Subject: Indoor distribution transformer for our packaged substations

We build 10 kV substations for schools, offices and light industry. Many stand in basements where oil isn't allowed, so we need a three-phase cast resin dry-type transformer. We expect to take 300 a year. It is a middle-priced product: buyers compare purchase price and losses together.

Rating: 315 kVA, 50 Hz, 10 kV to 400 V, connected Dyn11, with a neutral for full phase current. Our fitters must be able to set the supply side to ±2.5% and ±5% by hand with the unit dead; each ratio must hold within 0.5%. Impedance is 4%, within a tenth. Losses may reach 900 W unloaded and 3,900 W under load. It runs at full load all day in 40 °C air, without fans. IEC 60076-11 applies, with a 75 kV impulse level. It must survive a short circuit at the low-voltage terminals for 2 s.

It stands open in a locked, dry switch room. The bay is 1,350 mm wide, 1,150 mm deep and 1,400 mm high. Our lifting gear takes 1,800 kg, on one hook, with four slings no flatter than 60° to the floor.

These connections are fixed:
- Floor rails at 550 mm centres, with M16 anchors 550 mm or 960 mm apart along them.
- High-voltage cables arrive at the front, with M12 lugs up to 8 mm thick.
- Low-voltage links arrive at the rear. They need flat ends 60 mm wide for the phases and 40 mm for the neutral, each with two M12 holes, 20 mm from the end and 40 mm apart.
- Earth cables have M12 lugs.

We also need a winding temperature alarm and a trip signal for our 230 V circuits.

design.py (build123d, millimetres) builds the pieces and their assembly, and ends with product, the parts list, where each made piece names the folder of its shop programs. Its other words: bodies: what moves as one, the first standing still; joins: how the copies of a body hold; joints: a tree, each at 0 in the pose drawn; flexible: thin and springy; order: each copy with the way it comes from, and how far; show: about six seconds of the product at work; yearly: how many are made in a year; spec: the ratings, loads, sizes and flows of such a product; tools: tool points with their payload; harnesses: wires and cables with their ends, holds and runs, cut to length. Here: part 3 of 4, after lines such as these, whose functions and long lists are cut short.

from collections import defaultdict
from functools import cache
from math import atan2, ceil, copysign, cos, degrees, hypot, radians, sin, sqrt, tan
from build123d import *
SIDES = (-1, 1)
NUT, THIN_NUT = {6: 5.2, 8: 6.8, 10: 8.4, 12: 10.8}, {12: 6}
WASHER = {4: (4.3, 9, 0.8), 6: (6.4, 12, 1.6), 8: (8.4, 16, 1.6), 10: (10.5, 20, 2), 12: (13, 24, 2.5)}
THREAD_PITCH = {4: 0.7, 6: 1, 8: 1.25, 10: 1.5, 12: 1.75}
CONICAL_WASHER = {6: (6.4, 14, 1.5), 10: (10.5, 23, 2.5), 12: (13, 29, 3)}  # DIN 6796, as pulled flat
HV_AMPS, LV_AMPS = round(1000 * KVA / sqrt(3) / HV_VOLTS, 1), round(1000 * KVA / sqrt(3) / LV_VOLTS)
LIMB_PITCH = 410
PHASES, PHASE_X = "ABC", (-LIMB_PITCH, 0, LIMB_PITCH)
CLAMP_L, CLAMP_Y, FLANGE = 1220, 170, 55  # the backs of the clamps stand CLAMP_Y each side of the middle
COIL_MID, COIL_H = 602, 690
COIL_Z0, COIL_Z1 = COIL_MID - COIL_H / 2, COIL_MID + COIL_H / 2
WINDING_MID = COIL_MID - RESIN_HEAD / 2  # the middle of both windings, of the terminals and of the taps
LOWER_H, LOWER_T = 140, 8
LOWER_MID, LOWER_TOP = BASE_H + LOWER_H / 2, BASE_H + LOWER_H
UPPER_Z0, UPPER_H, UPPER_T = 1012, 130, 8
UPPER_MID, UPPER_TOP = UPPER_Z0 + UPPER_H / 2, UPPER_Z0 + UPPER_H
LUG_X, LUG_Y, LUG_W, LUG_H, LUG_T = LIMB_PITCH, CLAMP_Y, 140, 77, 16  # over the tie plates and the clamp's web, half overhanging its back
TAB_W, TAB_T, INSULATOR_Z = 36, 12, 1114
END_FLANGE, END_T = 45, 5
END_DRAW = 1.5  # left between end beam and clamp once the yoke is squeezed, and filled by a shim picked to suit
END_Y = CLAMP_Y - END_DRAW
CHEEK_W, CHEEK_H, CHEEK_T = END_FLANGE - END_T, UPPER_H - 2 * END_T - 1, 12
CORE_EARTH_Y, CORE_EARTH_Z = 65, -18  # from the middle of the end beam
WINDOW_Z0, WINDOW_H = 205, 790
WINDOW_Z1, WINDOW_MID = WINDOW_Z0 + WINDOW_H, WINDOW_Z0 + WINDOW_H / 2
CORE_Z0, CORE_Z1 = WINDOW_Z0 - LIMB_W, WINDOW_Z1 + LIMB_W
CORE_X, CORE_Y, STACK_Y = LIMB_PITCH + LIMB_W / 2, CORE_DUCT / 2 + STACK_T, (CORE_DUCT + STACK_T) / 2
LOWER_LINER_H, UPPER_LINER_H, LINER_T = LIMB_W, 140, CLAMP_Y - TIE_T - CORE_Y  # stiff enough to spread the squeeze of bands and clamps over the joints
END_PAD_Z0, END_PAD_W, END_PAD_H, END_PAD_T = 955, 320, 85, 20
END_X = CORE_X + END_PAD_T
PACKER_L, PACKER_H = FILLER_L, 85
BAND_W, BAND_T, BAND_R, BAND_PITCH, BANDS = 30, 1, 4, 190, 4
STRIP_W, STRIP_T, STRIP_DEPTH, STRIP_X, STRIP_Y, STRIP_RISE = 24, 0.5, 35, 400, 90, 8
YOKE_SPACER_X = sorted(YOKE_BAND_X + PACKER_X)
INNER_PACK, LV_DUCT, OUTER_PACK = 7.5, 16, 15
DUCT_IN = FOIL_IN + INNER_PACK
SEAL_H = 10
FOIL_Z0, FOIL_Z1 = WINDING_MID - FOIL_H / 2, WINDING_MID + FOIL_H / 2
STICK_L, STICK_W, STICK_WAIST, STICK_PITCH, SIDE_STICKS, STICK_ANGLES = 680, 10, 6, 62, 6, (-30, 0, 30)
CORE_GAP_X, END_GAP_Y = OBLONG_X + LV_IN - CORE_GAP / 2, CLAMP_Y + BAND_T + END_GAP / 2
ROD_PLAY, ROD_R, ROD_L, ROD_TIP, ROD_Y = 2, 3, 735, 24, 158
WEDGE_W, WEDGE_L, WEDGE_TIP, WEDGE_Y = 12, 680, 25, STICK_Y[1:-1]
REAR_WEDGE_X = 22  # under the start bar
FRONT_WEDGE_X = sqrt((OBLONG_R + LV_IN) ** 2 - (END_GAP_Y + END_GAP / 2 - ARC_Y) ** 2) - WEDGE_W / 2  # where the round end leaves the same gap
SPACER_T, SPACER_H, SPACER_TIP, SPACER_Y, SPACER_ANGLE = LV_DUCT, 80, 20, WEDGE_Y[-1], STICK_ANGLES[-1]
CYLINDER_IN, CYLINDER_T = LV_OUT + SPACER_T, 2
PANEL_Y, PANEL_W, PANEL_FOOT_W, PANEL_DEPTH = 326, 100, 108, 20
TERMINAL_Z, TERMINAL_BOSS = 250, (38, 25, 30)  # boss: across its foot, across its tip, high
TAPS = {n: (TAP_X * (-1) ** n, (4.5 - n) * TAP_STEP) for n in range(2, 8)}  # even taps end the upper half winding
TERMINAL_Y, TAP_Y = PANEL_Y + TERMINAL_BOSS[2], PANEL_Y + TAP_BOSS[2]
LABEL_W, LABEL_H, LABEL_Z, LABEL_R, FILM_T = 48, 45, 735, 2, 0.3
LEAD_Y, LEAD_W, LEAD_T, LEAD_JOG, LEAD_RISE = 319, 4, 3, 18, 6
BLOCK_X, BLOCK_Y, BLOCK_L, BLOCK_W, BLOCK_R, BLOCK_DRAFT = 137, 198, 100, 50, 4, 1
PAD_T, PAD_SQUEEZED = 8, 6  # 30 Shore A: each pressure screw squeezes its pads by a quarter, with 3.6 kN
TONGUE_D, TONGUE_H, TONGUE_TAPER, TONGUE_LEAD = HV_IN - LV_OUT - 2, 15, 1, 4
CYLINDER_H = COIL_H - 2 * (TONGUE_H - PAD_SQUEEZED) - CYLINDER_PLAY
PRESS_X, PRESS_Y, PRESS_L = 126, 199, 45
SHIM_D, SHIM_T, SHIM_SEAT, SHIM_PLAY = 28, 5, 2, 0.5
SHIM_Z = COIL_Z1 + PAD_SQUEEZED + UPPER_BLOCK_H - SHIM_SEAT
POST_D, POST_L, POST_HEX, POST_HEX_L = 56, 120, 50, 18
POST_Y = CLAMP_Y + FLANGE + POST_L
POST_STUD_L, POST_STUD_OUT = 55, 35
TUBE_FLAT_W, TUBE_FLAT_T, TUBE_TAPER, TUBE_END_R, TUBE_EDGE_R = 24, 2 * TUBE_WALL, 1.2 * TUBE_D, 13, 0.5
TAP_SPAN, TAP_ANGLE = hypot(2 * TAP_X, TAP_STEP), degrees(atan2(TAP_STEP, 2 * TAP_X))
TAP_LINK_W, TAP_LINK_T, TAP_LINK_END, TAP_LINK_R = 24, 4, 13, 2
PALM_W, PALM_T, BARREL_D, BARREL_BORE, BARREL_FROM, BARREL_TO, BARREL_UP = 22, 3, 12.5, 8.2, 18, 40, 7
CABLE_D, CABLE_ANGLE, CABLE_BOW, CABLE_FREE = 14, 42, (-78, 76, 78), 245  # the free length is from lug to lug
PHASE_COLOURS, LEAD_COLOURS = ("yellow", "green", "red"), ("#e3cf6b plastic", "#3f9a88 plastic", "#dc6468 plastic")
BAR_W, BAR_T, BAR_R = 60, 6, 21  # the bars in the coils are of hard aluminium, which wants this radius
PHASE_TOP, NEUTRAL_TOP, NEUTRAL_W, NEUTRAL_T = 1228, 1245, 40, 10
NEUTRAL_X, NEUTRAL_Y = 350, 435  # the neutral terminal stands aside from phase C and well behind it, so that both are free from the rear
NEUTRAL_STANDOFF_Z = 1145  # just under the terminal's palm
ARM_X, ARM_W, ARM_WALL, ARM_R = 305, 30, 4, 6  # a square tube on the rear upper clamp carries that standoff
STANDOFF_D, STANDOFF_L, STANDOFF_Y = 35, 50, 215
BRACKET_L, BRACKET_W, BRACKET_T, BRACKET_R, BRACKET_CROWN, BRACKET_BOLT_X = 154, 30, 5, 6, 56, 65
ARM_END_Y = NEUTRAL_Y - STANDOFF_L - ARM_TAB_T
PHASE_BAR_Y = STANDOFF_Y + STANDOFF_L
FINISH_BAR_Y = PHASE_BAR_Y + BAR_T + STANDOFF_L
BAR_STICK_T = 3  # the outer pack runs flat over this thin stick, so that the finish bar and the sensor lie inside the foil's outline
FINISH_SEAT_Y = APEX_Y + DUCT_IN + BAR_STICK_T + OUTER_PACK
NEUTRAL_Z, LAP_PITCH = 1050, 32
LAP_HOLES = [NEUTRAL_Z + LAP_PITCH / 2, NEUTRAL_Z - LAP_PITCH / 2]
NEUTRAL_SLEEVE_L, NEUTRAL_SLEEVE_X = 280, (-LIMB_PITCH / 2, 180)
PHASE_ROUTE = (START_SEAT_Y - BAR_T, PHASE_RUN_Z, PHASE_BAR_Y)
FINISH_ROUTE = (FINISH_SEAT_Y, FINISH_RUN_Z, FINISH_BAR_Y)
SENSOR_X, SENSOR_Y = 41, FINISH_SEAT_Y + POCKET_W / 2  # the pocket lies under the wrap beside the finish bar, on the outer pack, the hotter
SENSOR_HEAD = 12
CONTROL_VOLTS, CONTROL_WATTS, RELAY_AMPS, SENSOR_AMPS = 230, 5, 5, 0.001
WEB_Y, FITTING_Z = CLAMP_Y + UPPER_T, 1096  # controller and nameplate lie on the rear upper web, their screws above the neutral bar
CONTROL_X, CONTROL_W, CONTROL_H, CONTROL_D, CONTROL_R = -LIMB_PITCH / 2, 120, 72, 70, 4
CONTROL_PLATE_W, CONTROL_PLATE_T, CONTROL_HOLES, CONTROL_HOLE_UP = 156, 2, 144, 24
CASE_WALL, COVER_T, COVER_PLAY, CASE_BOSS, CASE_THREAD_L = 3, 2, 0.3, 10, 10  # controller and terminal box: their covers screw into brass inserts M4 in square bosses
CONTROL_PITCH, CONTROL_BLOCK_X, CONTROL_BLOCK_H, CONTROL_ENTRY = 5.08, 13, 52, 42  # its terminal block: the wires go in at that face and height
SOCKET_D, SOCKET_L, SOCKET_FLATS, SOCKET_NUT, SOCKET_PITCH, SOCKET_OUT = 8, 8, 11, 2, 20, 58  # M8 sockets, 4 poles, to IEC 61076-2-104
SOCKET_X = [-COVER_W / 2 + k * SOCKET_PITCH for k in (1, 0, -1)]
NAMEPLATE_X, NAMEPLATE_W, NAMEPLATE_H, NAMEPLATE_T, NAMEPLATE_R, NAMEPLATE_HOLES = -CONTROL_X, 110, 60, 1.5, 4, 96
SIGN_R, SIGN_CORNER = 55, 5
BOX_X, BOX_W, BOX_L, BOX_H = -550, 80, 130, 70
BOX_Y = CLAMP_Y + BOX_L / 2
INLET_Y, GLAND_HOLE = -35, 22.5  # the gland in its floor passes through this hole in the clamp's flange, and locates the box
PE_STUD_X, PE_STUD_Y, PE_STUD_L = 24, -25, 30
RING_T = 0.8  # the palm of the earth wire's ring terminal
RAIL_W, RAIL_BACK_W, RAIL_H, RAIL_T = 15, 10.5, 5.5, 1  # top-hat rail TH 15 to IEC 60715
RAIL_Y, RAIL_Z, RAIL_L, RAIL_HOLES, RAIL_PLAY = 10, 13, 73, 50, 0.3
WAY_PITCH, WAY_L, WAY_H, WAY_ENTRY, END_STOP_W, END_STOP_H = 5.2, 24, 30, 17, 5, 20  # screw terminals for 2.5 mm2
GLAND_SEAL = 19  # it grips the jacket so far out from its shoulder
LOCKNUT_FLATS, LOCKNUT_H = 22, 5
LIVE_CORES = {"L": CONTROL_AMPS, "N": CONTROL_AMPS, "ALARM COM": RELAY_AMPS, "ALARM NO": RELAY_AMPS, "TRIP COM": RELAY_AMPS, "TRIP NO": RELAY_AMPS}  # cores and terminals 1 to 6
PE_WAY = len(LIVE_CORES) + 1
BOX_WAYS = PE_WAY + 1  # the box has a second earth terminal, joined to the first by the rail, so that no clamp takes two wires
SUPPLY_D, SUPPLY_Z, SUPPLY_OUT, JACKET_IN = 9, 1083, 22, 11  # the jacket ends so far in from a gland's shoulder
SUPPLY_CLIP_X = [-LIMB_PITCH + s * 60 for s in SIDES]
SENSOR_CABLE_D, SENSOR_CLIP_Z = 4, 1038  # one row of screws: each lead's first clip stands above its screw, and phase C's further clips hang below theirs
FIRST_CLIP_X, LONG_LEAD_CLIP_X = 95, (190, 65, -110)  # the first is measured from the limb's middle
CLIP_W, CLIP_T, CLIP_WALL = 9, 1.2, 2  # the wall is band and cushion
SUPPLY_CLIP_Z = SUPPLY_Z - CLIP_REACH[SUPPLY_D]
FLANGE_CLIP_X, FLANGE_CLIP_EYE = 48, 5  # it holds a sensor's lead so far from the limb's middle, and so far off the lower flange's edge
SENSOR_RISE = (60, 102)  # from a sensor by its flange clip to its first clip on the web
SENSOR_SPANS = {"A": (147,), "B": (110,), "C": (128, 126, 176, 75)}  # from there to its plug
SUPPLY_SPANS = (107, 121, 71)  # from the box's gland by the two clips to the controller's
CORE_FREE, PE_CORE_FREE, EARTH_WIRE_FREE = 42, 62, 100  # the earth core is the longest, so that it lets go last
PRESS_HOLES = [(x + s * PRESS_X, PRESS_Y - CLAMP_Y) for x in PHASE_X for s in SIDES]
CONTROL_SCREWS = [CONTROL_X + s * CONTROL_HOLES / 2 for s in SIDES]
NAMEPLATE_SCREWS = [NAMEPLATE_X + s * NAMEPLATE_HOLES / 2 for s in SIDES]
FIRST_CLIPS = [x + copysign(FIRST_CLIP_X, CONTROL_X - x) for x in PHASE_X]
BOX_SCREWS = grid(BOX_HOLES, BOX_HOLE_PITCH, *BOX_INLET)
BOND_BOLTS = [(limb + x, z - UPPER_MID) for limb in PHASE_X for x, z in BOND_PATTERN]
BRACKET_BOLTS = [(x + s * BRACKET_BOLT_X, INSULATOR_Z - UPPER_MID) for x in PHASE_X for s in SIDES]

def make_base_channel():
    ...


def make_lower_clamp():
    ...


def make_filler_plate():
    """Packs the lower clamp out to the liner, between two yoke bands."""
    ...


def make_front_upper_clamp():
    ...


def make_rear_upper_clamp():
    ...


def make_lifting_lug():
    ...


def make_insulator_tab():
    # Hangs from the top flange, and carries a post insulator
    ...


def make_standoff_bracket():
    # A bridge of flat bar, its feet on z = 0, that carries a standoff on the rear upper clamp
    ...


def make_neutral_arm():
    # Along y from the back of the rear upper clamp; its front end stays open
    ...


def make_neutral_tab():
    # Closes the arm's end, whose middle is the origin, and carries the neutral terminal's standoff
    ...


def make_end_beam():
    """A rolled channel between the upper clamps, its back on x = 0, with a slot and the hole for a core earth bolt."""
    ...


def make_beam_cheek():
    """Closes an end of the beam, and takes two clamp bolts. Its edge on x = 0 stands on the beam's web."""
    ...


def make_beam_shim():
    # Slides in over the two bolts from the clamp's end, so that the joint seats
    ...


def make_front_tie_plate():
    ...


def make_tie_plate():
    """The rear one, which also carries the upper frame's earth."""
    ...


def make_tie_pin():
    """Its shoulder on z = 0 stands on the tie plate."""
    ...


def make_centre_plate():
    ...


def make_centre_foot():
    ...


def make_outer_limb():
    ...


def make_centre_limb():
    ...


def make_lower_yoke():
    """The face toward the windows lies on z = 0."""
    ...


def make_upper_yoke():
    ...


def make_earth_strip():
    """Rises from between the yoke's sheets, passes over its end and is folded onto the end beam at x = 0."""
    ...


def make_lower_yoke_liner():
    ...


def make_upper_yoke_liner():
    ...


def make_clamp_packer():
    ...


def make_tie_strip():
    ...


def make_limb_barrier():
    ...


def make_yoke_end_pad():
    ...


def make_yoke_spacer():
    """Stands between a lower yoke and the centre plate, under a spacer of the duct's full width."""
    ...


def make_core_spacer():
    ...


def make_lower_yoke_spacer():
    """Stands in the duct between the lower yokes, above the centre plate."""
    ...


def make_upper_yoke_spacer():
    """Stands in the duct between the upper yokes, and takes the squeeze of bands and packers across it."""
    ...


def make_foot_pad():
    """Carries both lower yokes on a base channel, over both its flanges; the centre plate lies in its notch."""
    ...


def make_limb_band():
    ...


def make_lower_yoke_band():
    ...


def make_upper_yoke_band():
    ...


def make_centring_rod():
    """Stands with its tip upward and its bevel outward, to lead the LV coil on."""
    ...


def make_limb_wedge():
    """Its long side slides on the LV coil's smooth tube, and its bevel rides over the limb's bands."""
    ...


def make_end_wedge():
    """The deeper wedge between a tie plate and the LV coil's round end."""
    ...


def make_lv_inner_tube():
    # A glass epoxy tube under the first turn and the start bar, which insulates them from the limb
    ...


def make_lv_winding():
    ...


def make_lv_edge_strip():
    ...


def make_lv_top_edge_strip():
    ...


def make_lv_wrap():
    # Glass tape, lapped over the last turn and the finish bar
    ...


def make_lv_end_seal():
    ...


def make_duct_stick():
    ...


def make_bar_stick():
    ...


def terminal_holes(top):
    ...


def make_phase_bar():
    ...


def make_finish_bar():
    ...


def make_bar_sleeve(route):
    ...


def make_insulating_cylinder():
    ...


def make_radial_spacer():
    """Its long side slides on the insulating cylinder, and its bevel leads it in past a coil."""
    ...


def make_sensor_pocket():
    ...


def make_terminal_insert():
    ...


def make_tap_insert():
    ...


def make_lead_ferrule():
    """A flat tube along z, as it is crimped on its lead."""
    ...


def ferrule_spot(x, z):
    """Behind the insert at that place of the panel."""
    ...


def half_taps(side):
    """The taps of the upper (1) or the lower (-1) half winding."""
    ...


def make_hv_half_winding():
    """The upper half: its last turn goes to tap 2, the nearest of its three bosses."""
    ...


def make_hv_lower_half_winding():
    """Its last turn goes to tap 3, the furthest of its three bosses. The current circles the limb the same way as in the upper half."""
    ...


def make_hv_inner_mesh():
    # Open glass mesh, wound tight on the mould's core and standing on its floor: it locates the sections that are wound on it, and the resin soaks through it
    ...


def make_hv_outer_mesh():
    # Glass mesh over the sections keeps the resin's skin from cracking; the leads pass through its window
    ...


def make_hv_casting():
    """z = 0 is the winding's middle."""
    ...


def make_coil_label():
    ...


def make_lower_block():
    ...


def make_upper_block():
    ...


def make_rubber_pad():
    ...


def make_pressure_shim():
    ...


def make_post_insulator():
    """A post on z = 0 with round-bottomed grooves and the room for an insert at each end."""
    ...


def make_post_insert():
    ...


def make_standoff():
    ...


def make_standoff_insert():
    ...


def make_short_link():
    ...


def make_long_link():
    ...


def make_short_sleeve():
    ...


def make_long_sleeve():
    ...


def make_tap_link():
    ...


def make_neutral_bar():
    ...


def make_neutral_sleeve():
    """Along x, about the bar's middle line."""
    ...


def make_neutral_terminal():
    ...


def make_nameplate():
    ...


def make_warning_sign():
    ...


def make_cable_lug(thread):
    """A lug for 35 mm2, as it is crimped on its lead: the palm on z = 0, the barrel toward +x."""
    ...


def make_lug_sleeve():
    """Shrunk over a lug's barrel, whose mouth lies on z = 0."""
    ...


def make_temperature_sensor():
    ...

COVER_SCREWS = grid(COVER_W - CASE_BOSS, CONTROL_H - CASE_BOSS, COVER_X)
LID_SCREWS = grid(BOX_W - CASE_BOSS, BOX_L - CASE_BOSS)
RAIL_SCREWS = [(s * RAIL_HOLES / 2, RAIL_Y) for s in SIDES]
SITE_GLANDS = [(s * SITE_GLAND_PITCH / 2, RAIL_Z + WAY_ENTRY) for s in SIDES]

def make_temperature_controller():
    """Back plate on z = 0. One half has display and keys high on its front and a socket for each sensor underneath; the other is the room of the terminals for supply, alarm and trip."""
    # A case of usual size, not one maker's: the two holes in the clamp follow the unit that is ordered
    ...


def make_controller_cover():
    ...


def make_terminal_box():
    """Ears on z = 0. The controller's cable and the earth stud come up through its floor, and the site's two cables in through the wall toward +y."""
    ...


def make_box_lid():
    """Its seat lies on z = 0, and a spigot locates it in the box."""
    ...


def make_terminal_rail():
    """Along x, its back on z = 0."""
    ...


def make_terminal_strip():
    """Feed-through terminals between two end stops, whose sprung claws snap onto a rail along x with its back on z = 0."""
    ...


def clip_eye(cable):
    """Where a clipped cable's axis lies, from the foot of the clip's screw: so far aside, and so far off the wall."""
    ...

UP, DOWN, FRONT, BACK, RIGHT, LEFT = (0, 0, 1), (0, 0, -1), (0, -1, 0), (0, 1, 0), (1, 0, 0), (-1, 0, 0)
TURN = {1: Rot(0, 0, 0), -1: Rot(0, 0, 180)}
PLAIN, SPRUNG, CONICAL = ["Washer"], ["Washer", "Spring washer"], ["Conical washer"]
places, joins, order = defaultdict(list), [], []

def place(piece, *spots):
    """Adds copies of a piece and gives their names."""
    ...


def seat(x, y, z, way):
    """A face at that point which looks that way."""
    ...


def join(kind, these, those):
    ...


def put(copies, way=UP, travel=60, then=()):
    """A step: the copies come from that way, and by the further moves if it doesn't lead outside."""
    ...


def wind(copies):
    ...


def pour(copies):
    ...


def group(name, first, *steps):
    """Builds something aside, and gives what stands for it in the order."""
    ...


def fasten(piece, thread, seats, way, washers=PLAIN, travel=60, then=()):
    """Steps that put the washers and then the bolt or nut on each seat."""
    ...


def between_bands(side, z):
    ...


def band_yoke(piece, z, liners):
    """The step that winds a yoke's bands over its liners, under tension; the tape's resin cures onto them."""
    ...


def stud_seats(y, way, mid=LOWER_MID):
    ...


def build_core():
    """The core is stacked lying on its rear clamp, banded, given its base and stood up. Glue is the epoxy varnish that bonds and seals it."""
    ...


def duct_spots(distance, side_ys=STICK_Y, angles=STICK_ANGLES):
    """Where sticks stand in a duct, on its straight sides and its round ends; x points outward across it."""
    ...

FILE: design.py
def sensor_spot(x):
    """The mouth of a coil's sensor pocket, on the side toward the controller."""
    s = 1 if x < CONTROL_X else -1
    return Pos(x + s * SENSOR_X, SENSOR_Y, COIL_Z1)


def lv_coil(x):
    """Wound on a steel mandrel, bonded in the oven and sealed at both ends."""
    middle, foil = Pos(x, 0, COIL_MID), Pos(x, 0, WINDING_MID)
    winding, start, finish = place("LV winding", foil), place("Phase bar", foil), place("Finish bar", foil)
    flat_y = FINISH_SEAT_Y - OUTER_PACK
    sticks = place("Duct stick", *[middle * spot for spot in duct_spots(DUCT_IN + LV_DUCT / 2) if spot.position.Y < flat_y])
    sticks += place("Bar stick", middle * Pos(0, flat_y - BAR_STICK_T / 2, -STICK_L / 2))
    strips = place("LV edge strip", Pos(x, 0, COIL_Z0 + SEAL_H)) + place("LV top edge strip", Pos(x, 0, FOIL_Z1))
    seals = place("LV end seal", *[middle * Pos(0, 0, s * (COIL_H - SEAL_H) / 2) for s in SIDES])
    tube, wrap = place("LV inner tube", middle), place("LV wrap", middle)
    pocket = place("Sensor pocket", sensor_spot(x))
    join("weld", start + finish, winding)  # argon arc, along the ends of the foil
    join("glue", tube + sticks + strips + wrap + pocket, winding)  # the resin bonds them in the oven
    join("glue", tube, start)
    join("glue", wrap, finish)
    joins.extend([seal, strip, "glue"] for seal, strip in zip(seals, strips))
    # The tube goes on the mandrel first and the sticks are wound in; each bar is welded to the foil's free end, clear of the insulation
    steps = [wind(winding), put(finish, BACK, 120), wind(strips), put(sticks, DOWN, COIL_H), wind(wrap),
             wind(tube), pour(seals), put(pocket, UP, 420)]
    for kind, bar in (("Phase", start), ("Finish", finish)):
        sleeve = place(f"{kind} sleeve {PHASES[PHASE_X.index(x)]}", foil)
        join("glue", sleeve, bar)  # adhesive-lined heat shrink
        steps.append({"put": sleeve, "in_place": "threaded"})
    return group(winding[0].replace("winding", "coil"), start, *steps)


def hv_coil(x):
    middle = Pos(x, 0, WINDING_MID)
    casting, halves, inserts, fitting = place("HV casting", middle), [], [], []
    for side, piece in ((1, "HV half winding"), (-1, "HV lower half winding")):
        winding = place(piece, middle)
        ends = place("Terminal insert", middle * seat(0, -TERMINAL_Y, side * TERMINAL_Z, FRONT))
        ends += place("Tap insert", *[middle * seat(TAPS[n][0], -TAP_Y, TAPS[n][1], FRONT) for n in half_taps(side)])
        ferrules = place("Lead ferrule", *[middle * ferrule_spot(*spot) for spot in ((0, side * TERMINAL_Z), *[TAPS[n] for n in half_taps(side)])])
        joins.extend([ferrule, end, "solder"] for ferrule, end in zip(ferrules, ends))  # silver brazed at the bench, before the ferrule is tinned
        join("crimp", ferrules, winding)  # on the bared wire, with contact compound and the tail bent out from the coil; the tail is then laid back
        brazed = [group(end.lower(), [end], put([ferrule], BACK))[0] for ferrule, end in zip(ferrules, ends)]
        fitting.append(put(brazed, (0, 0, -side), LEAD_JOG, [(0, -60, 0)]))
        halves, inserts = halves + winding, inserts + ends + ferrules
    inner, outer = place("HV inner mesh", middle), place("HV outer mesh", middle)
    join("glue", halves, inner + outer)  # tied with glass tape
    join("overmould", casting, halves + inserts + inner + outer)
    return casting, group(casting[0].replace("casting", "coil"), inner, wind(halves), *fitting, wind(outer), pour(casting))


def block_spots(x, side, z, way):
    """The two supports of a coil along one clamp, their faces looking that way."""
    return [Plane((x + s * BLOCK_X, side * BLOCK_Y, z), x_dir=(s, 0, 0), z_dir=way).location for s in SIDES]


def radial_spacers(butt, outward, side_ys=()):
    """Spacers outside (1) or inside (-1) a cylinder, two at each round end and any on the sides; they hang from the plane of butt."""
    distance = CYLINDER_IN + (CYLINDER_T + outward * (CYLINDER_T + SPACER_T)) / 2
    return place("Radial spacer", *[butt * spot * TURN[outward] for spot in duct_spots(distance, side_ys, (-SPACER_ANGLE, SPACER_ANGLE))])


def limb_wedges(x):
    """Four on each side of a limb and two on each tie plate, their bevels toward the bands."""
    top = Pos(x, 0, COIL_MID + WEDGE_L / 2)
    sides = [top * Pos(s * CORE_GAP_X, y) * TURN[-s] for s in SIDES for y in WEDGE_Y]
    ends = [top * Pos(s * reach, side * END_GAP_Y) * Rot(0, 0, -90 * side) for side, reach in zip(SIDES, (FRONT_WEDGE_X, REAR_WEDGE_X)) for s in SIDES]
    return place("Limb wedge", *sides) + place("End wedge", *ends)


def fit_coils(bands):
    """Blocks and pads, then on each limb the HV coil, the cylinder and the LV coil, which all go on with play. Wedges and spacers are then dressed to their gaps and driven in wet with epoxy."""
    castings = {}
    for x in PHASE_X:
        spots = [spot for side in SIDES for spot in block_spots(x, side, COIL_Z0 - PAD_SQUEEZED, UP)]
        blocks = place("Lower block", *spots)
        order.extend([put(blocks), put(place("Rubber pad", *spots))])
        rods = place("Centring rod", *[Pos(x + s * (CORE_GAP_X - ROD_PLAY / 2), side * ROD_Y, WINDOW_Z0 + BAND_T) * TURN[s] * Rot(180, 0, 0) for s in SIDES for side in SIDES])
        join("glue", rods, bands[x])
        castings[x], hv = hv_coil(x)
        lv, wedges = lv_coil(x), limb_wedges(x)
        join("glue", wedges, bands[x])
        foot = Pos(x, 0, COIL_Z0 - PAD_SQUEEZED + TONGUE_H)
        cylinder = place("Insulating cylinder", foot)
        join("rests", cylinder, blocks)  # it stands on the lower tongues, and the upper ones keep it captive
        upper, lower = [], []
        for outward in SIDES:
            above = radial_spacers(foot * Pos(0, 0, CYLINDER_H), outward, (-SPACER_Y, SPACER_Y))
            below = radial_spacers(foot * Rot(180, 0, 0), outward)
            join("glue", above + below, cylinder)  # on the cylinder's side only: both coils stay free to sink into their pads, and to grow as they warm
            upper, lower = upper + above, lower + below
        order.extend(put(copies, UP, 950) for copies in (rods, hv, cylinder, lv, wedges))
        order.extend([put(upper, UP, 250), put(lower, DOWN, 100)])  # the round ends overhang the clamps, and are open from below
    return castings


def upper_clamp(side, piece):
    clamp = place(piece, Pos(0, side * CLAMP_Y, UPPER_MID) * TURN[side])
    lugs = place("Lifting lug", *[Pos(s * LUG_X, side * LUG_Y, UPPER_TOP) for s in SIDES])
    join("weld", lugs, clamp)  # fillet welds, on the flange and under the overhang
    steps = [put(lugs)]
    if side < 0:
        tabs = place("Insulator tab", *[Pos(x, TAB_T / 2 - CLAMP_Y - FLANGE, INSULATOR_Z) for x in PHASE_X])
        join("weld", tabs, clamp)  # fillet welds behind, and a seam in front that is dressed flush
        steps.append(put(tabs, FRONT))
    else:
        arm, tab = [place(name, Pos(ARM_X, y, UPPER_TOP + ARM_W / 2)) for name, y in (("Neutral arm", CLAMP_Y), ("Neutral tab", ARM_END_Y))]
        join("weld", arm, clamp + tab)  # along both sides on the flange, and all round on the tab, in a jig
        steps += [put(arm), put(tab, BACK)]
    return group(piece.lower(), clamp, *steps)


def close_core(limbs):
    """Upper yokes, blocks, end beams and clamps; then the coils are pressed."""
    yokes, liners = {}, []
    for side in SIDES:
        yokes[side] = place("Upper yoke", TURN[side] * Pos(0, STACK_Y, WINDOW_Z1))
        liner = place("Upper yoke liner", Pos(0, side * (CORE_Y + LINER_T / 2), CORE_Z1 - UPPER_LINER_H))
        packers = place("Clamp packer", *between_bands(side, CORE_Z1 - PACKER_H))
        liners += liner
        join("glue", packers, liner)
        join("glue", liner + [limbs[x, side][0] for x in PHASE_X], yokes[side])
        order.extend(put(copies, UP, 200) for copies in (yokes[side], liner, packers))  # the yoke is laced in sheet by sheet
    spacers = place("Upper yoke spacer", *[Pos(x, 0, WINDOW_Z1) for x in YOKE_SPACER_X])
    join("glue", spacers, yokes[1] + yokes[-1])
    order.extend([put(spacers, UP, 200), band_yoke("Upper yoke band", CORE_Z1 - UPPER_LINER_H / 2, liners)])
    spots = [spot for x in PHASE_X for side in SIDES for spot in block_spots(x, side, COIL_Z1 + PAD_SQUEEZED, DOWN)]
    screws = [(x + s * PRESS_X, side) for x in PHASE_X for side in SIDES for s in SIDES]
    blocks, shims = place("Upper block", *spots), place("Pressure shim", *[Pos(x, side * BLOCK_Y, SHIM_Z) for x, side in screws])
    joins.extend([shim, block, "glue"] for shim, block in zip(shims, blocks))
    order.extend([put(place("Rubber pad", *spots)), put(blocks), put(shims)])
    for side in SIDES:
        way, bolt = (side, 0, 0), (CORE_EARTH_Y, UPPER_MID + CORE_EARTH_Z)
        pad = place("Yoke end pad", Pos(side * (CORE_X + END_PAD_T / 2), 0, END_PAD_Z0))
        join("glue", pad, limbs[side * LIMB_PITCH, 1] + limbs[side * LIMB_PITCH, -1])
        beam = place("End beam", TURN[side] * Pos(END_X, 0, UPPER_MID))
        cheeks = place("Beam cheek", *[TURN[side] * Pos(END_X + END_T, s * (END_Y - CHEEK_T / 2), UPPER_MID) for s in SIDES])
        join("weld", cheeks, beam)  # fillet welds, inside
        strip = place("Earth strip", TURN[side] * Pos(END_X, STRIP_Y, CORE_Z1))
        end = group(beam[0].lower(), beam, put(cheeks, way), put(strip, (-side, 0, 0)),
                    *fasten("Bolt M10x20", 10, [TURN[side] * seat(END_X + END_T, *bolt, RIGHT)], way, SPRUNG),
                    *fasten("Nut M10", 10, [TURN[side] * seat(END_X - STRIP_T, *bolt, LEFT)], (-side, 0, 0)))
        order.extend([put(pad, way, 150), put(end, UP, 150)])
    for side, piece in ((1, "Rear upper clamp"), (-1, "Front upper clamp")):
        clamp, out, inward = upper_clamp(side, piece), (0, side, 0), (0, -side, 0)
        order.append(put(clamp, out, 15, [(0, 0, 250)]))
        order.extend(fasten("Bolt M12x45", 12, stud_seats(side * (CLAMP_Y + UPPER_T), out, UPPER_MID), out))
        for s in SIDES:
            seats = [spot for spot in stud_seats(side * (END_Y - CHEEK_T), inward, UPPER_MID) if s * spot.position.X > 0]
            order.extend(fasten("Nut M12", 12, seats, inward, CONICAL, travel=30, then=[(s * 150, 0, 0)]))
    for s in SIDES:
        order.append(put(place("Beam shim", *[TURN[s] * Pos(END_X, side * (CLAMP_Y - END_DRAW / 2), UPPER_MID) for side in SIDES]), (s, 0, 0), 150))
    for side in SIDES:
        order.append(put(place("Nut M10", *[seat(x, side * PRESS_Y, UPPER_Z0, DOWN) for x, _ in PRESS_HOLES]), (0, side, 0)))
    order.append(put(place("Pressure screw", *[Pos(x, side * PRESS_Y, SHIM_Z + SHIM_T + PRESS_L) for x, side in screws]), UP, 30))
    order.extend(fasten("Bolt M6x16", 6, [seat(x, CLAMP_Y + UPPER_T, UPPER_MID + z, BACK) for x, z in BOND_BOLTS], BACK, CONICAL))  # the earth bond: 35 kN on each plate's bare face


def insulator(piece, insert, foot, length):
    """An insulator cast round its two inserts."""
    body, inserts = place(piece, foot), place(insert, foot * Rot(180, 0, 0), foot * Pos(0, 0, length))
    join("overmould", body, inserts)
    return group(body[0].lower(), inserts, pour(body))


def fit_standoffs():
    """One standoff holds each phase bar to its bracket, and a second holds the finish bar and the neutral bar to the phase bar."""
    web_y, aside = CLAMP_Y + UPPER_T, [(70, 0, 0), (0, 200, 0)]
    for x in PHASE_X:
        standoff = insulator("Standoff", "Standoff insert", seat(x, STANDOFF_Y, INSULATOR_Z, BACK), STANDOFF_L)
        bracket, inward = place("Standoff bracket", seat(x, web_y, INSULATOR_Z, BACK)), -1 if x > 0 else 1
        support = group(bracket[0].lower(), bracket, put(standoff, BACK), *fasten("Bolt M10x20", 10, [seat(x, STANDOFF_Y - BRACKET_T, INSULATOR_Z, FRONT)], FRONT, CONICAL))
        order.append({"put": support, "path": [(inward * LIMB_PITCH / 2, 0, 0), (0, 200, 0)]})
        order.append({"put": insulator("Standoff", "Standoff insert", seat(x, PHASE_BAR_Y + BAR_T, LAP_HOLES[0], BACK), STANDOFF_L), "path": aside})
    order.extend(fasten("Bolt M8x16", 8, [seat(x, web_y + BRACKET_T, UPPER_MID + z, BACK) for x, z in BRACKET_BOLTS], BACK, SPRUNG, travel=200))
    order.extend(fasten("Bolt M10x20", 10, [seat(x, PHASE_BAR_Y, LAP_HOLES[0], FRONT) for x in PHASE_X], FRONT, CONICAL, travel=20, then=aside))
    order.extend(fasten("Bolt M10x20", 10, [seat(x, PHASE_BAR_Y + BAR_T, INSULATOR_Z, BACK) for x in PHASE_X], BACK, CONICAL, travel=100))


def connect_lv():
    """The bolts for the outgoing bars, then the neutral bar, which joins the three finish bars in star; its terminal has a standoff of its own."""
    holes = [(x, z) for x in PHASE_X for z in terminal_holes(PHASE_TOP)]
    order.extend(fasten("Bolt M12x35", 12, [seat(x, PHASE_BAR_Y + BAR_T, z, BACK) for x, z in holes], BACK, CONICAL))
    for z in reversed(terminal_holes(PHASE_TOP)):
        order.extend(fasten("Nut M12", 12, [seat(x, PHASE_BAR_Y, z, FRONT) for x in PHASE_X], FRONT, CONICAL, travel=40, then=[(0, 0, 100)]))
    order.append(put(insulator("Standoff", "Standoff insert", seat(NEUTRAL_X, NEUTRAL_Y - STANDOFF_L, NEUTRAL_STANDOFF_Z, BACK), STANDOFF_L), BACK))
    order.extend(fasten("Bolt M10x25", 10, [seat(NEUTRAL_X, ARM_END_Y, NEUTRAL_STANDOFF_Z, FRONT)], FRONT, CONICAL))
    front, back = FINISH_BAR_Y + BAR_T, FINISH_BAR_Y + 2 * BAR_T
    bar = place("Neutral bar", Pos(0, front, NEUTRAL_Z))
    sleeves = place("Neutral sleeve", *[Pos(x, front + BAR_T / 2, NEUTRAL_Z) for x in NEUTRAL_SLEEVE_X])
    join("glue", sleeves, bar)  # adhesive-lined heat shrink
    star = group("neutral bar", bar, {"put": sleeves, "in_place": "threaded"}, put(place("Neutral terminal", Pos(NEUTRAL_X, 0, WINDING_MID)), BACK),
                 *fasten("Bolt M10x35", 10, [seat(NEUTRAL_X, back + NEUTRAL_T, z, BACK) for z in LAP_HOLES], BACK, CONICAL),
                 *fasten("Nut M10", 10, [seat(NEUTRAL_X, front, z, FRONT) for z in LAP_HOLES], FRONT, CONICAL))
    order.append(put(star, BACK))
    for bolt, z in zip(("Bolt M10x25", "Bolt M10x30"), LAP_HOLES):
        order.extend(fasten(bolt, 10, [seat(x, back, z, BACK) for x in PHASE_X], BACK, CONICAL))
    order.extend(fasten("Nut M10", 10, [seat(x, FINISH_BAR_Y, LAP_HOLES[1], FRONT) for x in PHASE_X], FRONT, CONICAL, travel=20, then=[(70, 0, 0), (0, 0, 250)]))
    order.extend(fasten("Bolt M10x25", 10, [seat(NEUTRAL_X, NEUTRAL_Y + NEUTRAL_T, NEUTRAL_STANDOFF_Z, BACK)], BACK, CONICAL))


def point(spot, x=0, y=0, z=0):
    """A point of a placed piece, in the product's frame."""
    return [round(v, 2) for v in (spot * Pos(x, y, z)).position]


def heading(spot, way):
    """A direction of a placed piece, in the product's frame."""
    return [round(v, 3) for v in (spot * Pos(*way)).position - spot.position]

def hv_lead(k, stud):
    """From a post's stud to its coil's top terminal. It is cut, crimped into both lugs and sleeved at the bench, hung on the stud, and bowed down to the coil."""
    phase, x, bow, top = PHASES[k], PHASE_X[k], CABLE_BOW[k], WINDING_MID + TERMINAL_Z
    slant, ends, lugs = 90 - copysign(CABLE_ANGLE, bow), {}, []
    for end, on, thread, spot in (("post", stud, 12, seat(x, -POST_Y, INSULATOR_Z, FRONT) * Rot(0, 0, -slant)),
                                  ("coil", f"Terminal insert-{2 * k + 1}", 10, seat(x, -TERMINAL_Y - TUBE_FLAT_T, top, FRONT) * Rot(0, 0, slant))):
        lug, sleeve = place(f"Cable lug M{thread}", spot), place(f"Lug sleeve {phase}", spot * seat(BARREL_TO, 0, BARREL_UP, RIGHT))
        join("glue", sleeve, lug)  # adhesive-lined heat shrink
        lugs += group(lug[0].lower(), lug, {"put": sleeve, "in_place": "threaded"})
        ends[end] = {"on": on, "drawn": lug[0], "by": f"ring M{thread}", "at": point(spot, BARREL_TO, 0, BARREL_UP), "out": heading(spot, RIGHT), "row": list(FRONT)}
    order.extend(put([lug], FRONT) for lug in lugs)
    belly = [x + bow, -(TERMINAL_Y + TUBE_FLAT_T + POST_Y) / 2 - BARREL_UP, (INSULATOR_Z + top) / 2]
    return {"name": f"HV lead {phase}", "after": lugs[-1], "ends": ends, "runs": [["post", CABLE_FREE, belly, "coil"]],
            "cables": [{"kind": f"1x35 {PHASE_COLOURS[k]} silicone cable 10 kV", "d": CABLE_D, "from": "post", "to": "coil",
                        "cores": [[f"HV {phase}", "1", "1", PHASE_COLOURS[k], HV_AMPS]]}]}


def connect_hv():
    """Posts, screwed onto their studs by their flats, then delta links and leads. Gives the three leads."""
    # Both studs of a post are set with thread locker
    order.append(put(place("Post stud", *[seat(x, TAB_T - CLAMP_Y - FLANGE, INSULATOR_Z, BACK) for x in PHASE_X]), FRONT))
    for x in PHASE_X:
        order.append(put(insulator("Post insulator", "Post insert", seat(x, -CLAMP_Y - FLANGE, INSULATOR_Z, FRONT), POST_L), FRONT))
    studs = place("HV stud", *[seat(x, -POST_Y - POST_STUD_OUT, INSULATOR_Z, FRONT) for x in PHASE_X])  # stud M12
    order.append(put(studs, FRONT))

    top, bottom = WINDING_MID + TERMINAL_Z, WINDING_MID - TERMINAL_Z
    for size, top_x, bottom_x in (("Short", 0, -LIMB_PITCH), ("Short", LIMB_PITCH, 0), ("Long", -LIMB_PITCH, LIMB_PITCH)):
        spot = seat((top_x + bottom_x) / 2, -TERMINAL_Y - TUBE_FLAT_T / 2, WINDING_MID, FRONT) * Rot(0, 0, degrees(atan2(top - bottom, top_x - bottom_x)))
        link, sleeve = place(f"{size} link", spot), place(f"{size} sleeve", spot)
        join("glue", sleeve, link)  # adhesive-lined heat shrink
        order.append(put(group(link[0].lower(), link, {"put": sleeve, "in_place": "threaded"}), FRONT, 150))

    leads = [hv_lead(k, stud) for k, stud in enumerate(studs)]
    seats = [seat(x, -TERMINAL_Y - TUBE_FLAT_T - palm, z, FRONT) for x in PHASE_X for z, palm in ((top, PALM_T), (bottom, 0))]
    order.extend(fasten("Bolt M10x25", 10, seats, FRONT, CONICAL))
    # The site's lug, up to 8 thick, goes under the washer, palm to palm with the lead's: stud and nuts only clamp, and carry no current
    palms = [seat(x, -POST_Y - PALM_T, INSULATOR_Z, FRONT) for x in PHASE_X]
    order.extend(fasten("Nut M12", 12, palms, FRONT, CONICAL))
    order.append(put(place("Thin nut M12", *[palm * Pos(0, 0, CONICAL_WASHER[12][2] + NUT[12]) for palm in palms]), FRONT))
    return leads


SLACK, OUT = 360, 18 * 360  # a tap bolt slackened, and clear of its link


def fit_tap_links():
    """Each link bridges taps 4 and 5, for 10 000 V. Gives the bodies and joints of the tap change."""
    # Across 2-3, 3-4, 4-5, 5-6 and 6-7 it leaves 956, 933, 910, 887 and 864 turns in circuit
    bodies, joints = {}, []
    for phase, x in zip(PHASES, PHASE_X):
        pivot, free = [seat(x + TAPS[n][0], -TAP_Y, WINDING_MID + TAPS[n][1], FRONT) for n in (4, 5)]
        link = bodies[f"tap link {phase}"] = place("Tap link", pivot * Rot(0, 0, 180 + TAP_ANGLE))
        order.append(put(link, FRONT, 40))
        for name, spot in ((f"pivot bolt {phase}", pivot), (f"tap bolt {phase}", free)):
            steps = fasten("Bolt M8x20", 8, [spot * Pos(0, 0, TAP_LINK_T)], FRONT, SPRUNG, travel=40)
            order.extend(steps)
            bodies[name] = [step["put"][0] for step in steps]  # the washers lie loose under the head, and are moved with it
            joints.append({"name": name, "type": "screw", "on": "frame", "moves": name, "at": list(spot.position), "axis": list(FRONT),
                           "pitch": THREAD_PITCH[8], "range": [0, OUT], "comes_out": True})
        # It swings only between 4-5 and 3-4; for 2-3 (10 500 V), 5-6 (9750 V) and 6-7 (9500 V) it is taken off and bolted across that pair
        joints.append({"name": f"tap link {phase}", "type": "hinge", "on": "frame", "moves": f"tap link {phase}", "at": list(pivot.position), "axis": list(FRONT),
                       "after": {f"pivot bolt {phase}": SLACK, f"tap bolt {phase}": OUT}, "holds_by": [bodies[f"pivot bolt {phase}"][0], link[0]]})
    return bodies, joints


CONTROLLER, BOX = seat(CONTROL_X, WEB_Y, FITTING_Z, BACK) * Rot(0, 0, 180), Pos(BOX_X, BOX_Y, UPPER_TOP)
CONTROL_GLAND, BOX_GLAND = CONTROLLER * seat(CONTROL_W / 2, 0, SUPPLY_OUT, RIGHT), BOX * seat(0, INLET_Y, 0, DOWN)


def fit_glands(piece, opening, *spots):
    """Steps that put glands into a case's wall from outside, and their locknuts on inside, through its opening."""
    out, inward = heading(spots[0], UP), heading(spots[0], DOWN)
    nuts = place("Gland locknut", *[spot * Pos(0, 0, -CASE_WALL) * Rot(180, 0, 0) for spot in spots])
    return [put(place(piece, *spots), out, 20), put(nuts, inward, 10, [[BOX_H * v for v in opening]])]


def fit_accessories(castings, clamps):
    """Labels and plates; then the controller and the terminal box, which get their glands and terminals at the bench and go on open."""
    for x in PHASE_X:
        label = place("Coil label", seat(x, -PANEL_Y, LABEL_Z, FRONT))
        join("glue", label, castings[x])
        order.append(put(label, FRONT, 20))
    signs = place("Warning sign", *[seat(s * LIMB_PITCH / 3, CLAMP_Y + LOWER_T, LOWER_MID - SIGN_R / 5, BACK) * Rot(0, 0, -90) for s in SIDES])
    join("glue", signs, clamps[1])
    order.append(put(signs + place("Nameplate", seat(NAMEPLATE_X, WEB_Y, FITTING_Z, BACK)), BACK))
    order.append(put(group("controller", place("Temperature controller", CONTROLLER), *fit_glands("Cable gland", BACK, CONTROL_GLAND)), BACK))
    heads = [seat(x, WEB_Y + CONTROL_PLATE_T, FITTING_Z + CONTROL_HOLE_UP, BACK) for x in CONTROL_SCREWS] + [seat(x, WEB_Y + NAMEPLATE_T, FITTING_Z, BACK) for x in NAMEPLATE_SCREWS]
    order.extend(fasten("Screw M4x8", 4, heads, BACK, ["Spring washer"], travel=20))

    # The control circuit's earth stud is screwed up through the top flange, tight on a bare face, and the box is lowered over it
    order.extend(fasten("Earth stud", 6, [BOX * seat(PE_STUD_X, PE_STUD_Y, -UPPER_T, DOWN)], DOWN, CONICAL, travel=40, then=[(0, 150, 0)]))
    rail, strip = (place(piece, BOX * Pos(0, RAIL_Y, RAIL_Z)) for piece in ("Terminal rail", "Terminal strip"))
    join("snap", strip, rail)
    box = group("terminal box", place("Terminal box", BOX), *fit_glands("Cable gland", UP, BOX_GLAND),
                *fit_glands("Site gland", UP, *[BOX * seat(x, BOX_L / 2, z, BACK) for x, z in SITE_GLANDS]), put(rail, UP, BOX_H),
                *fasten("Cap screw M4x10", 4, [BOX * seat(x, y, RAIL_Z + RAIL_T, UP) for x, y in RAIL_SCREWS], UP, [], travel=BOX_H), put(strip, UP, BOX_H))
    order.append(put(box))
    order.extend(fasten("Screw M4x8", 4, [seat(x, CLAMP_Y + y, UPPER_TOP + CONTROL_PLATE_T, UP) for x, y in BOX_SCREWS], UP, ["Spring washer"], travel=BOX_H))


def fit_clips(piece, cable, screws):
    """Clips are closed round a cable and screwed to the rear upper web, each at x, z with its eye above (1) or below (-1). Gives their holds."""
    spots = [seat(x, WEB_Y, z, BACK) * Rot(0, 0, -90 * side) for x, z, side in screws]
    clips, (reach, rise) = place(piece, *spots), clip_eye(cable)
    order.extend([put(clips, BACK), *fasten("Cap screw M4x10", 4, [spot * Pos(0, 0, CLIP_T) for spot in spots], BACK, ["Washer", "Spring washer"], travel=20)])
    return {f"clip{n}": {"by": clip, "at": point(spot, reach, 0, rise), "along": list(RIGHT)} for n, (clip, spot) in enumerate(zip(clips, spots), 1)}


def spans(lengths, *stations):
    """A run's further holds and ends, each after the free length that leads to it."""
    return [item for pair in zip(lengths, stations, strict=True) for item in pair]


def sensor_lead(k):
    """A Pt100 with its own lead, which ends in an angled plug under the controller. The flange clip keeps the sensor down, and its lead off the steel edge and the LV bars."""
    phase, pocket, socket = PHASES[k], sensor_spot(PHASE_X[k]), CONTROLLER * Pos(SOCKET_X[k], -CONTROL_H / 2 - SOCKET_L, SOCKET_OUT)
    sensor = place("Temperature sensor", pocket)
    join("rests", sensor, [f"Sensor pocket-{k + 1}"])
    order.append(put(sensor, UP, 400))
    edge = Pos(PHASE_X[k] + copysign(FLANGE_CLIP_X, CONTROL_X - PHASE_X[k]), CLAMP_Y + FLANGE, UPPER_Z0 + UPPER_T / 2)
    flange_clip = place("Flange clip", edge)
    join("clamp", flange_clip, ["Rear upper clamp-1"])
    order.append(put(flange_clip, BACK, 20))
    further = [(x, SENSOR_CLIP_Z, -1) for x in LONG_LEAD_CLIP_X if phase == "C"]
    holds = {"flange": {"by": flange_clip[0], "at": point(edge, y=FLANGE_CLIP_EYE), "along": list(UP)},
             **fit_clips("Cable clip", SENSOR_CABLE_D, [(FIRST_CLIPS[k], SENSOR_CLIP_Z, 1), *further])}
    via = ["sensor", *spans(SENSOR_RISE + SENSOR_SPANS[phase], *holds, "plug")]
    # Three-wire circuit to IEC 60751: both red cores go to one end of the element, and pin 4 stays free. The screen ends on the plug's shell, and is open at the sensor
    cores = [[f"PT {phase} {net}", str(pin), str(pin), colour, SENSOR_AMPS] for pin, (net, colour) in enumerate((("FEED", "red"), ("SENSE", "red"), ("RETURN", "white")), 1)]
    return {"name": f"Sensor {phase}", "after": holds["clip1"]["by"],
            "ends": {"sensor": {"on": sensor[0], "by": "lead", "at": point(pocket, z=SENSOR_HEAD), "out": list(UP)},
                     "plug": {"on": "Temperature controller-1", "by": "M8 4", "at": point(socket), "out": list(DOWN), "exit": list(FRONT), "row": list(RIGHT),
                              "keyed": f"{PHASE_COLOURS[k]} marker ring on plug and socket"}},
            "holds": holds, "runs": [via],
            "cables": [{"kind": "3x0.22 white screened PTFE cable", "d": SENSOR_CABLE_D, "from": "sensor", "to": "plug", "cores": cores}]}


def box_terminals(first, last):
    """Ferrules in those terminals of the box, on the side away from the site's glands."""
    x = (BOX_WAYS + 1 - first - last) / 2 * WAY_PITCH
    return {"on": "Terminal strip-1", "by": "ferrule", "at": point(BOX, x, RAIL_Y - WAY_L / 2, RAIL_Z + WAY_ENTRY), "out": list(FRONT), "row": list(LEFT), "pitch": WAY_PITCH}


def controller_terminals(first, last):
    y = (PE_WAY + 1 - first - last) / 2 * CONTROL_PITCH
    return {"on": "Temperature controller-1", "by": "ferrule", "at": point(CONTROLLER, CONTROL_BLOCK_X, y, CONTROL_ENTRY), "out": list(LEFT), "row": list(DOWN), "pitch": CONTROL_PITCH}


def control_cable():
    """Supply, alarm and trip from the terminal box to the controller. Its jacket ends inside both glands, and each core goes to the terminal of its number."""
    holds = fit_clips("Supply clip", SUPPLY_D, [(x, SUPPLY_CLIP_Z, 1) for x in SUPPLY_CLIP_X])
    cores = [(net, str(n), "black", amps, "") for n, (net, amps) in enumerate(LIVE_CORES.items(), 1)] + [("PE", str(PE_WAY), "green-yellow", 0, "_pe")]
    stub, ends, wires = GLAND_SEAL + JACKET_IN, {}, []
    runs = [["box_jacket", *spans((stub, *SUPPLY_SPANS, stub), "box_gland", *holds, "ctl_gland", "ctl_jacket")]]
    for end, gland, spot, terminals in (("box", "Cable gland-2", BOX_GLAND, box_terminals), ("ctl", "Cable gland-1", CONTROL_GLAND, controller_terminals)):
        holds[f"{end}_gland"] = {"by": gland, "at": point(spot, z=GLAND_SEAL), "along": heading(spot, UP)}
        ends |= {f"{end}_jacket": {"by": "strip", "at": point(spot, z=-JACKET_IN), "along": heading(spot, DOWN)},
                 end: terminals(1, len(LIVE_CORES)), f"{end}_pe": terminals(PE_WAY, PE_WAY)}
        runs += [[f"{end}_jacket", CORE_FREE, end], [f"{end}_jacket", PE_CORE_FREE, f"{end}_pe"]]
        wires += [[net, f"{end}_jacket.{pin}", f"{end}{branch}.{pin}", f"1 mm2 {colour} silicone", amps] for net, pin, colour, amps, branch in cores]
    return {"name": "Control", "after": "Supply clip-1", "ends": ends, "holds": holds, "runs": runs, "wires": wires,
            "cables": [{"kind": "7G1 grey silicone cable", "d": SUPPLY_D, "from": "box_jacket", "to": "ctl_jacket",
                        "cores": [[net, pin, pin, colour, amps] for net, pin, colour, amps, _ in cores]}]}


def earth_wire():
    """Bonds the box's earth terminals, and by them the sensors' screens, to the frame. Its ring lies between two nuts, with no plastic in the joint."""
    floor = BOX * Pos(PE_STUD_X, PE_STUD_Y, CASE_WALL)
    ring = floor * Pos(0, 0, WASHER[6][2] + NUT[6])
    order.extend([*fasten("Nut M6", 6, [floor], UP, travel=BOX_H), *fasten("Nut M6", 6, [ring * Pos(0, 0, RING_T)], UP, CONICAL, travel=BOX_H)])
    return {"name": "Earth wire", "after": "Nut M6-1",
            "ends": {"box": box_terminals(BOX_WAYS, BOX_WAYS), "stud": {"on": "Earth stud-1", "by": "ring M6", "at": point(ring), "out": list(FRONT), "row": list(UP)}},
            "runs": [["stud", EARTH_WIRE_FREE, point(BOX, 0, INLET_Y - LOCKNUT_FLATS, WAY_ENTRY), "box"]],  # round the far side of the gland
            "wires": [["PE", f"box.{BOX_WAYS}", "stud.1", "2.5 mm2 green-yellow silicone"]]}


def wire_controls():
    """The control wiring is laid while the neutral bar is still off; then the controller's cover and the box's lid go on. Gives the harnesses."""
    harnesses = [*[sensor_lead(k) for k in range(len(PHASES))], earth_wire(), control_cable()]
    for piece, spot, screws, way in (("Controller cover", CONTROLLER * Pos(0, 0, CONTROL_D - COVER_T), COVER_SCREWS, BACK), ("Box lid", BOX * Pos(0, 0, BOX_H - COVER_T), LID_SCREWS, UP)):
        order.extend([put(place(piece, spot), way), *fasten("Cap screw M4x10", 4, [spot * Pos(x, y, COVER_T) for x, y in screws], way, [], travel=20)])
    return harnesses


core_limbs, limb_bands, lower_clamps = build_core()
hv_castings = fit_coils(limb_bands)
close_core(core_limbs)
fit_standoffs()
fit_accessories(hv_castings, lower_clamps)
control_wiring = wire_controls()
connect_lv()
tap_bodies, tap_joints = fit_tap_links()
hv_leads = connect_hv()


def copies(piece, shape):
    return [spot * shape for spot in places[piece]]


if __name__ == "__main__":
    assembly = Compound(children=[
        *copies("Base channel", make_base_channel()),  # Base channel
        *copies("Lower clamp", make_lower_clamp()),  # Lower clamp
        *copies("Filler plate", make_filler_plate()),  # Filler plate
        *copies("Front upper clamp", make_front_upper_clamp()),  # Front upper clamp
        *copies("Rear upper clamp", make_rear_upper_clamp()),  # Rear upper clamp
        *copies("Lifting lug", make_lifting_lug()),  # Lifting lug
        *copies("Insulator tab", make_insulator_tab()),  # Insulator tab
        *copies("Standoff bracket", make_standoff_bracket()),  # Standoff bracket
        *copies("Neutral arm", make_neutral_arm()),  # Neutral arm
        *copies("Neutral tab", make_neutral_tab()),  # Neutral tab
        *copies("End beam", make_end_beam()),  # End beam
        *copies("Beam cheek", make_beam_cheek()),  # Beam cheek
        *copies("Beam shim", make_beam_shim()),  # Beam shim
        *copies("Tie plate", make_tie_plate()),  # Tie plate
        *copies("Front tie plate", make_front_tie_plate()),  # Front tie plate
        *copies("Tie pin", make_tie_pin()),  # Tie pin
        *copies("Centre plate", make_centre_plate()),  # Centre plate
        *copies("Centre foot", make_centre_foot()),  # Centre foot
        *copies("Pressure shim", make_pressure_shim()),  # Pressure shim
        *copies("Outer limb", make_outer_limb()),  # Outer limb
        *copies("Centre limb", make_centre_limb()),  # Centre limb
        *copies("Lower yoke", make_lower_yoke()),  # Lower yoke
        *copies("Upper yoke", make_upper_yoke()),  # Upper yoke
        *copies("Lower yoke liner", make_lower_yoke_liner()),  # Lower yoke liner
        *copies("Upper yoke liner", make_upper_yoke_liner()),  # Upper yoke liner
        *copies("Clamp packer", make_clamp_packer()),  # Clamp packer
        *copies("Tie strip", make_tie_strip()),  # Tie strip
        *copies("Limb barrier", make_limb_barrier()),  # Limb barrier
        *copies("Yoke end pad", make_yoke_end_pad()),  # Yoke end pad
        *copies("Yoke spacer", make_yoke_spacer()),  # Yoke spacer
        *copies("Foot pad", make_foot_pad()),  # Foot pad
        *copies("Core spacer", make_core_spacer()),  # Core spacer
        *copies("Lower yoke spacer", make_lower_yoke_spacer()),  # Lower yoke spacer
        *copies("Upper yoke spacer", make_upper_yoke_spacer()),  # Upper yoke spacer
        *copies("Limb wedge", make_limb_wedge()),  # Limb wedge
        *copies("End wedge", make_end_wedge()),  # End wedge
        *copies("Duct stick", make_duct_stick()),  # Duct stick
        *copies("Bar stick", make_bar_stick()),  # Bar stick
        *copies("Radial spacer", make_radial_spacer()),  # Radial spacer
        *copies("Sensor pocket", make_sensor_pocket()),  # Sensor pocket
        *copies("Limb band", make_limb_band()),  # Limb band
        *copies("Lower yoke band", make_lower_yoke_band()),  # Lower yoke band
        *copies("Upper yoke band", make_upper_yoke_band()),  # Upper yoke band
        *copies("Insulating cylinder", make_insulating_cylinder()),  # Insulating cylinder
        *copies("LV edge strip", make_lv_edge_strip()),  # LV edge strip
        *copies("LV top edge strip", make_lv_top_edge_strip()),  # LV top edge strip
        *copies("LV inner tube", make_lv_inner_tube()),  # LV inner tube
        *copies("LV wrap", make_lv_wrap()),  # LV wrap
        *copies("HV inner mesh", make_hv_inner_mesh()),  # HV inner mesh
        *copies("HV outer mesh", make_hv_outer_mesh()),  # HV outer mesh
        *copies("Centring rod", make_centring_rod()),  # Centring rod
        *copies("Rubber pad", make_rubber_pad()),  # Rubber pad
        *copies("LV winding", make_lv_winding()),  # LV winding
        *copies("HV half winding", make_hv_half_winding()),  # HV half winding
        *copies("HV lower half winding", make_hv_lower_half_winding()),  # HV lower half winding
        *copies("HV casting", make_hv_casting()),  # HV casting
        *copies("LV end seal", make_lv_end_seal()),  # LV end seal
        *copies("Post insulator", make_post_insulator()),  # Post insulator
        *copies("Standoff", make_standoff()),  # Standoff
        *copies("Lower block", make_lower_block()),  # Lower block
        *copies("Upper block", make_upper_block()),  # Upper block
        *copies("Phase bar", make_phase_bar()),  # Phase bar
        *copies("Finish bar", make_finish_bar()),  # Finish bar
        *copies("Neutral bar", make_neutral_bar()),  # Neutral bar
        *copies("Neutral terminal", make_neutral_terminal()),  # Neutral terminal
        *copies("Short link", make_short_link()),  # Short link
        *copies("Long link", make_long_link()),  # Long link
        *copies("Tap link", make_tap_link()),  # Tap link
        *copies("Earth strip", make_earth_strip()),  # Earth strip
        *copies("Terminal insert", make_terminal_insert()),  # Terminal insert
        *copies("Tap insert", make_tap_insert()),  # Tap insert
        *copies("Lead ferrule", make_lead_ferrule()),  # Lead ferrule
        *copies("Post insert", make_post_insert()),  # Post insert
        *copies("Standoff insert", make_standoff_insert()),  # Standoff insert
        *copies("Coil label", make_coil_label()),  # Coil label
        *copies("Warning sign", make_warning_sign()),  # Warning sign
        *copies("Nameplate", make_nameplate()),  # Nameplate
        *copies("Short sleeve", make_short_sleeve()),  # Short sleeve
        *copies("Long sleeve", make_long_sleeve()),  # Long sleeve
        *copies("Phase sleeve A", make_bar_sleeve(PHASE_ROUTE)),  # Phase sleeve A
        *copies("Phase sleeve B", make_bar_sleeve(PHASE_ROUTE)),  # Phase sleeve B
        *copies("Phase sleeve C", make_bar_sleeve(PHASE_ROUTE)),  # Phase sleeve C
        *copies("Finish sleeve A", make_bar_sleeve(FINISH_ROUTE)),  # Finish sleeve A
        *copies("Finish sleeve B", make_bar_sleeve(FINISH_ROUTE)),  # Finish sleeve B
        *copies("Finish sleeve C", make_bar_sleeve(FINISH_ROUTE)),  # Finish sleeve C
        *copies("Neutral sleeve", make_neutral_sleeve()),  # Neutral sleeve
        *copies("Lug sleeve A", make_lug_sleeve()),  # Lug sleeve A
        *copies("Lug sleeve B", make_lug_sleeve()),  # Lug sleeve B
        *copies("Lug sleeve C", make_lug_sleeve()),  # Lug sleeve C
        *copies("Cable lug M10", make_cable_lug(10)),  # Cable lug M10
        *copies("Cable lug M12", make_cable_lug(12)),  # Cable lug M12
        *copies("Temperature sensor", make_temperature_sensor()),  # Temperature sensor

        *copies("Temperature controller", make_temperature_controller()),  # Temperature controller
        *copies("Controller cover", make_controller_cover()),  # Controller cover
        *copies("Terminal box", make_terminal_box()),  # Terminal box
        *copies("Box lid", make_box_lid()),  # Box lid
        *copies("Terminal rail", make_terminal_rail()),  # Terminal rail
        *copies("Terminal strip", make_terminal_strip()),  # Terminal strip
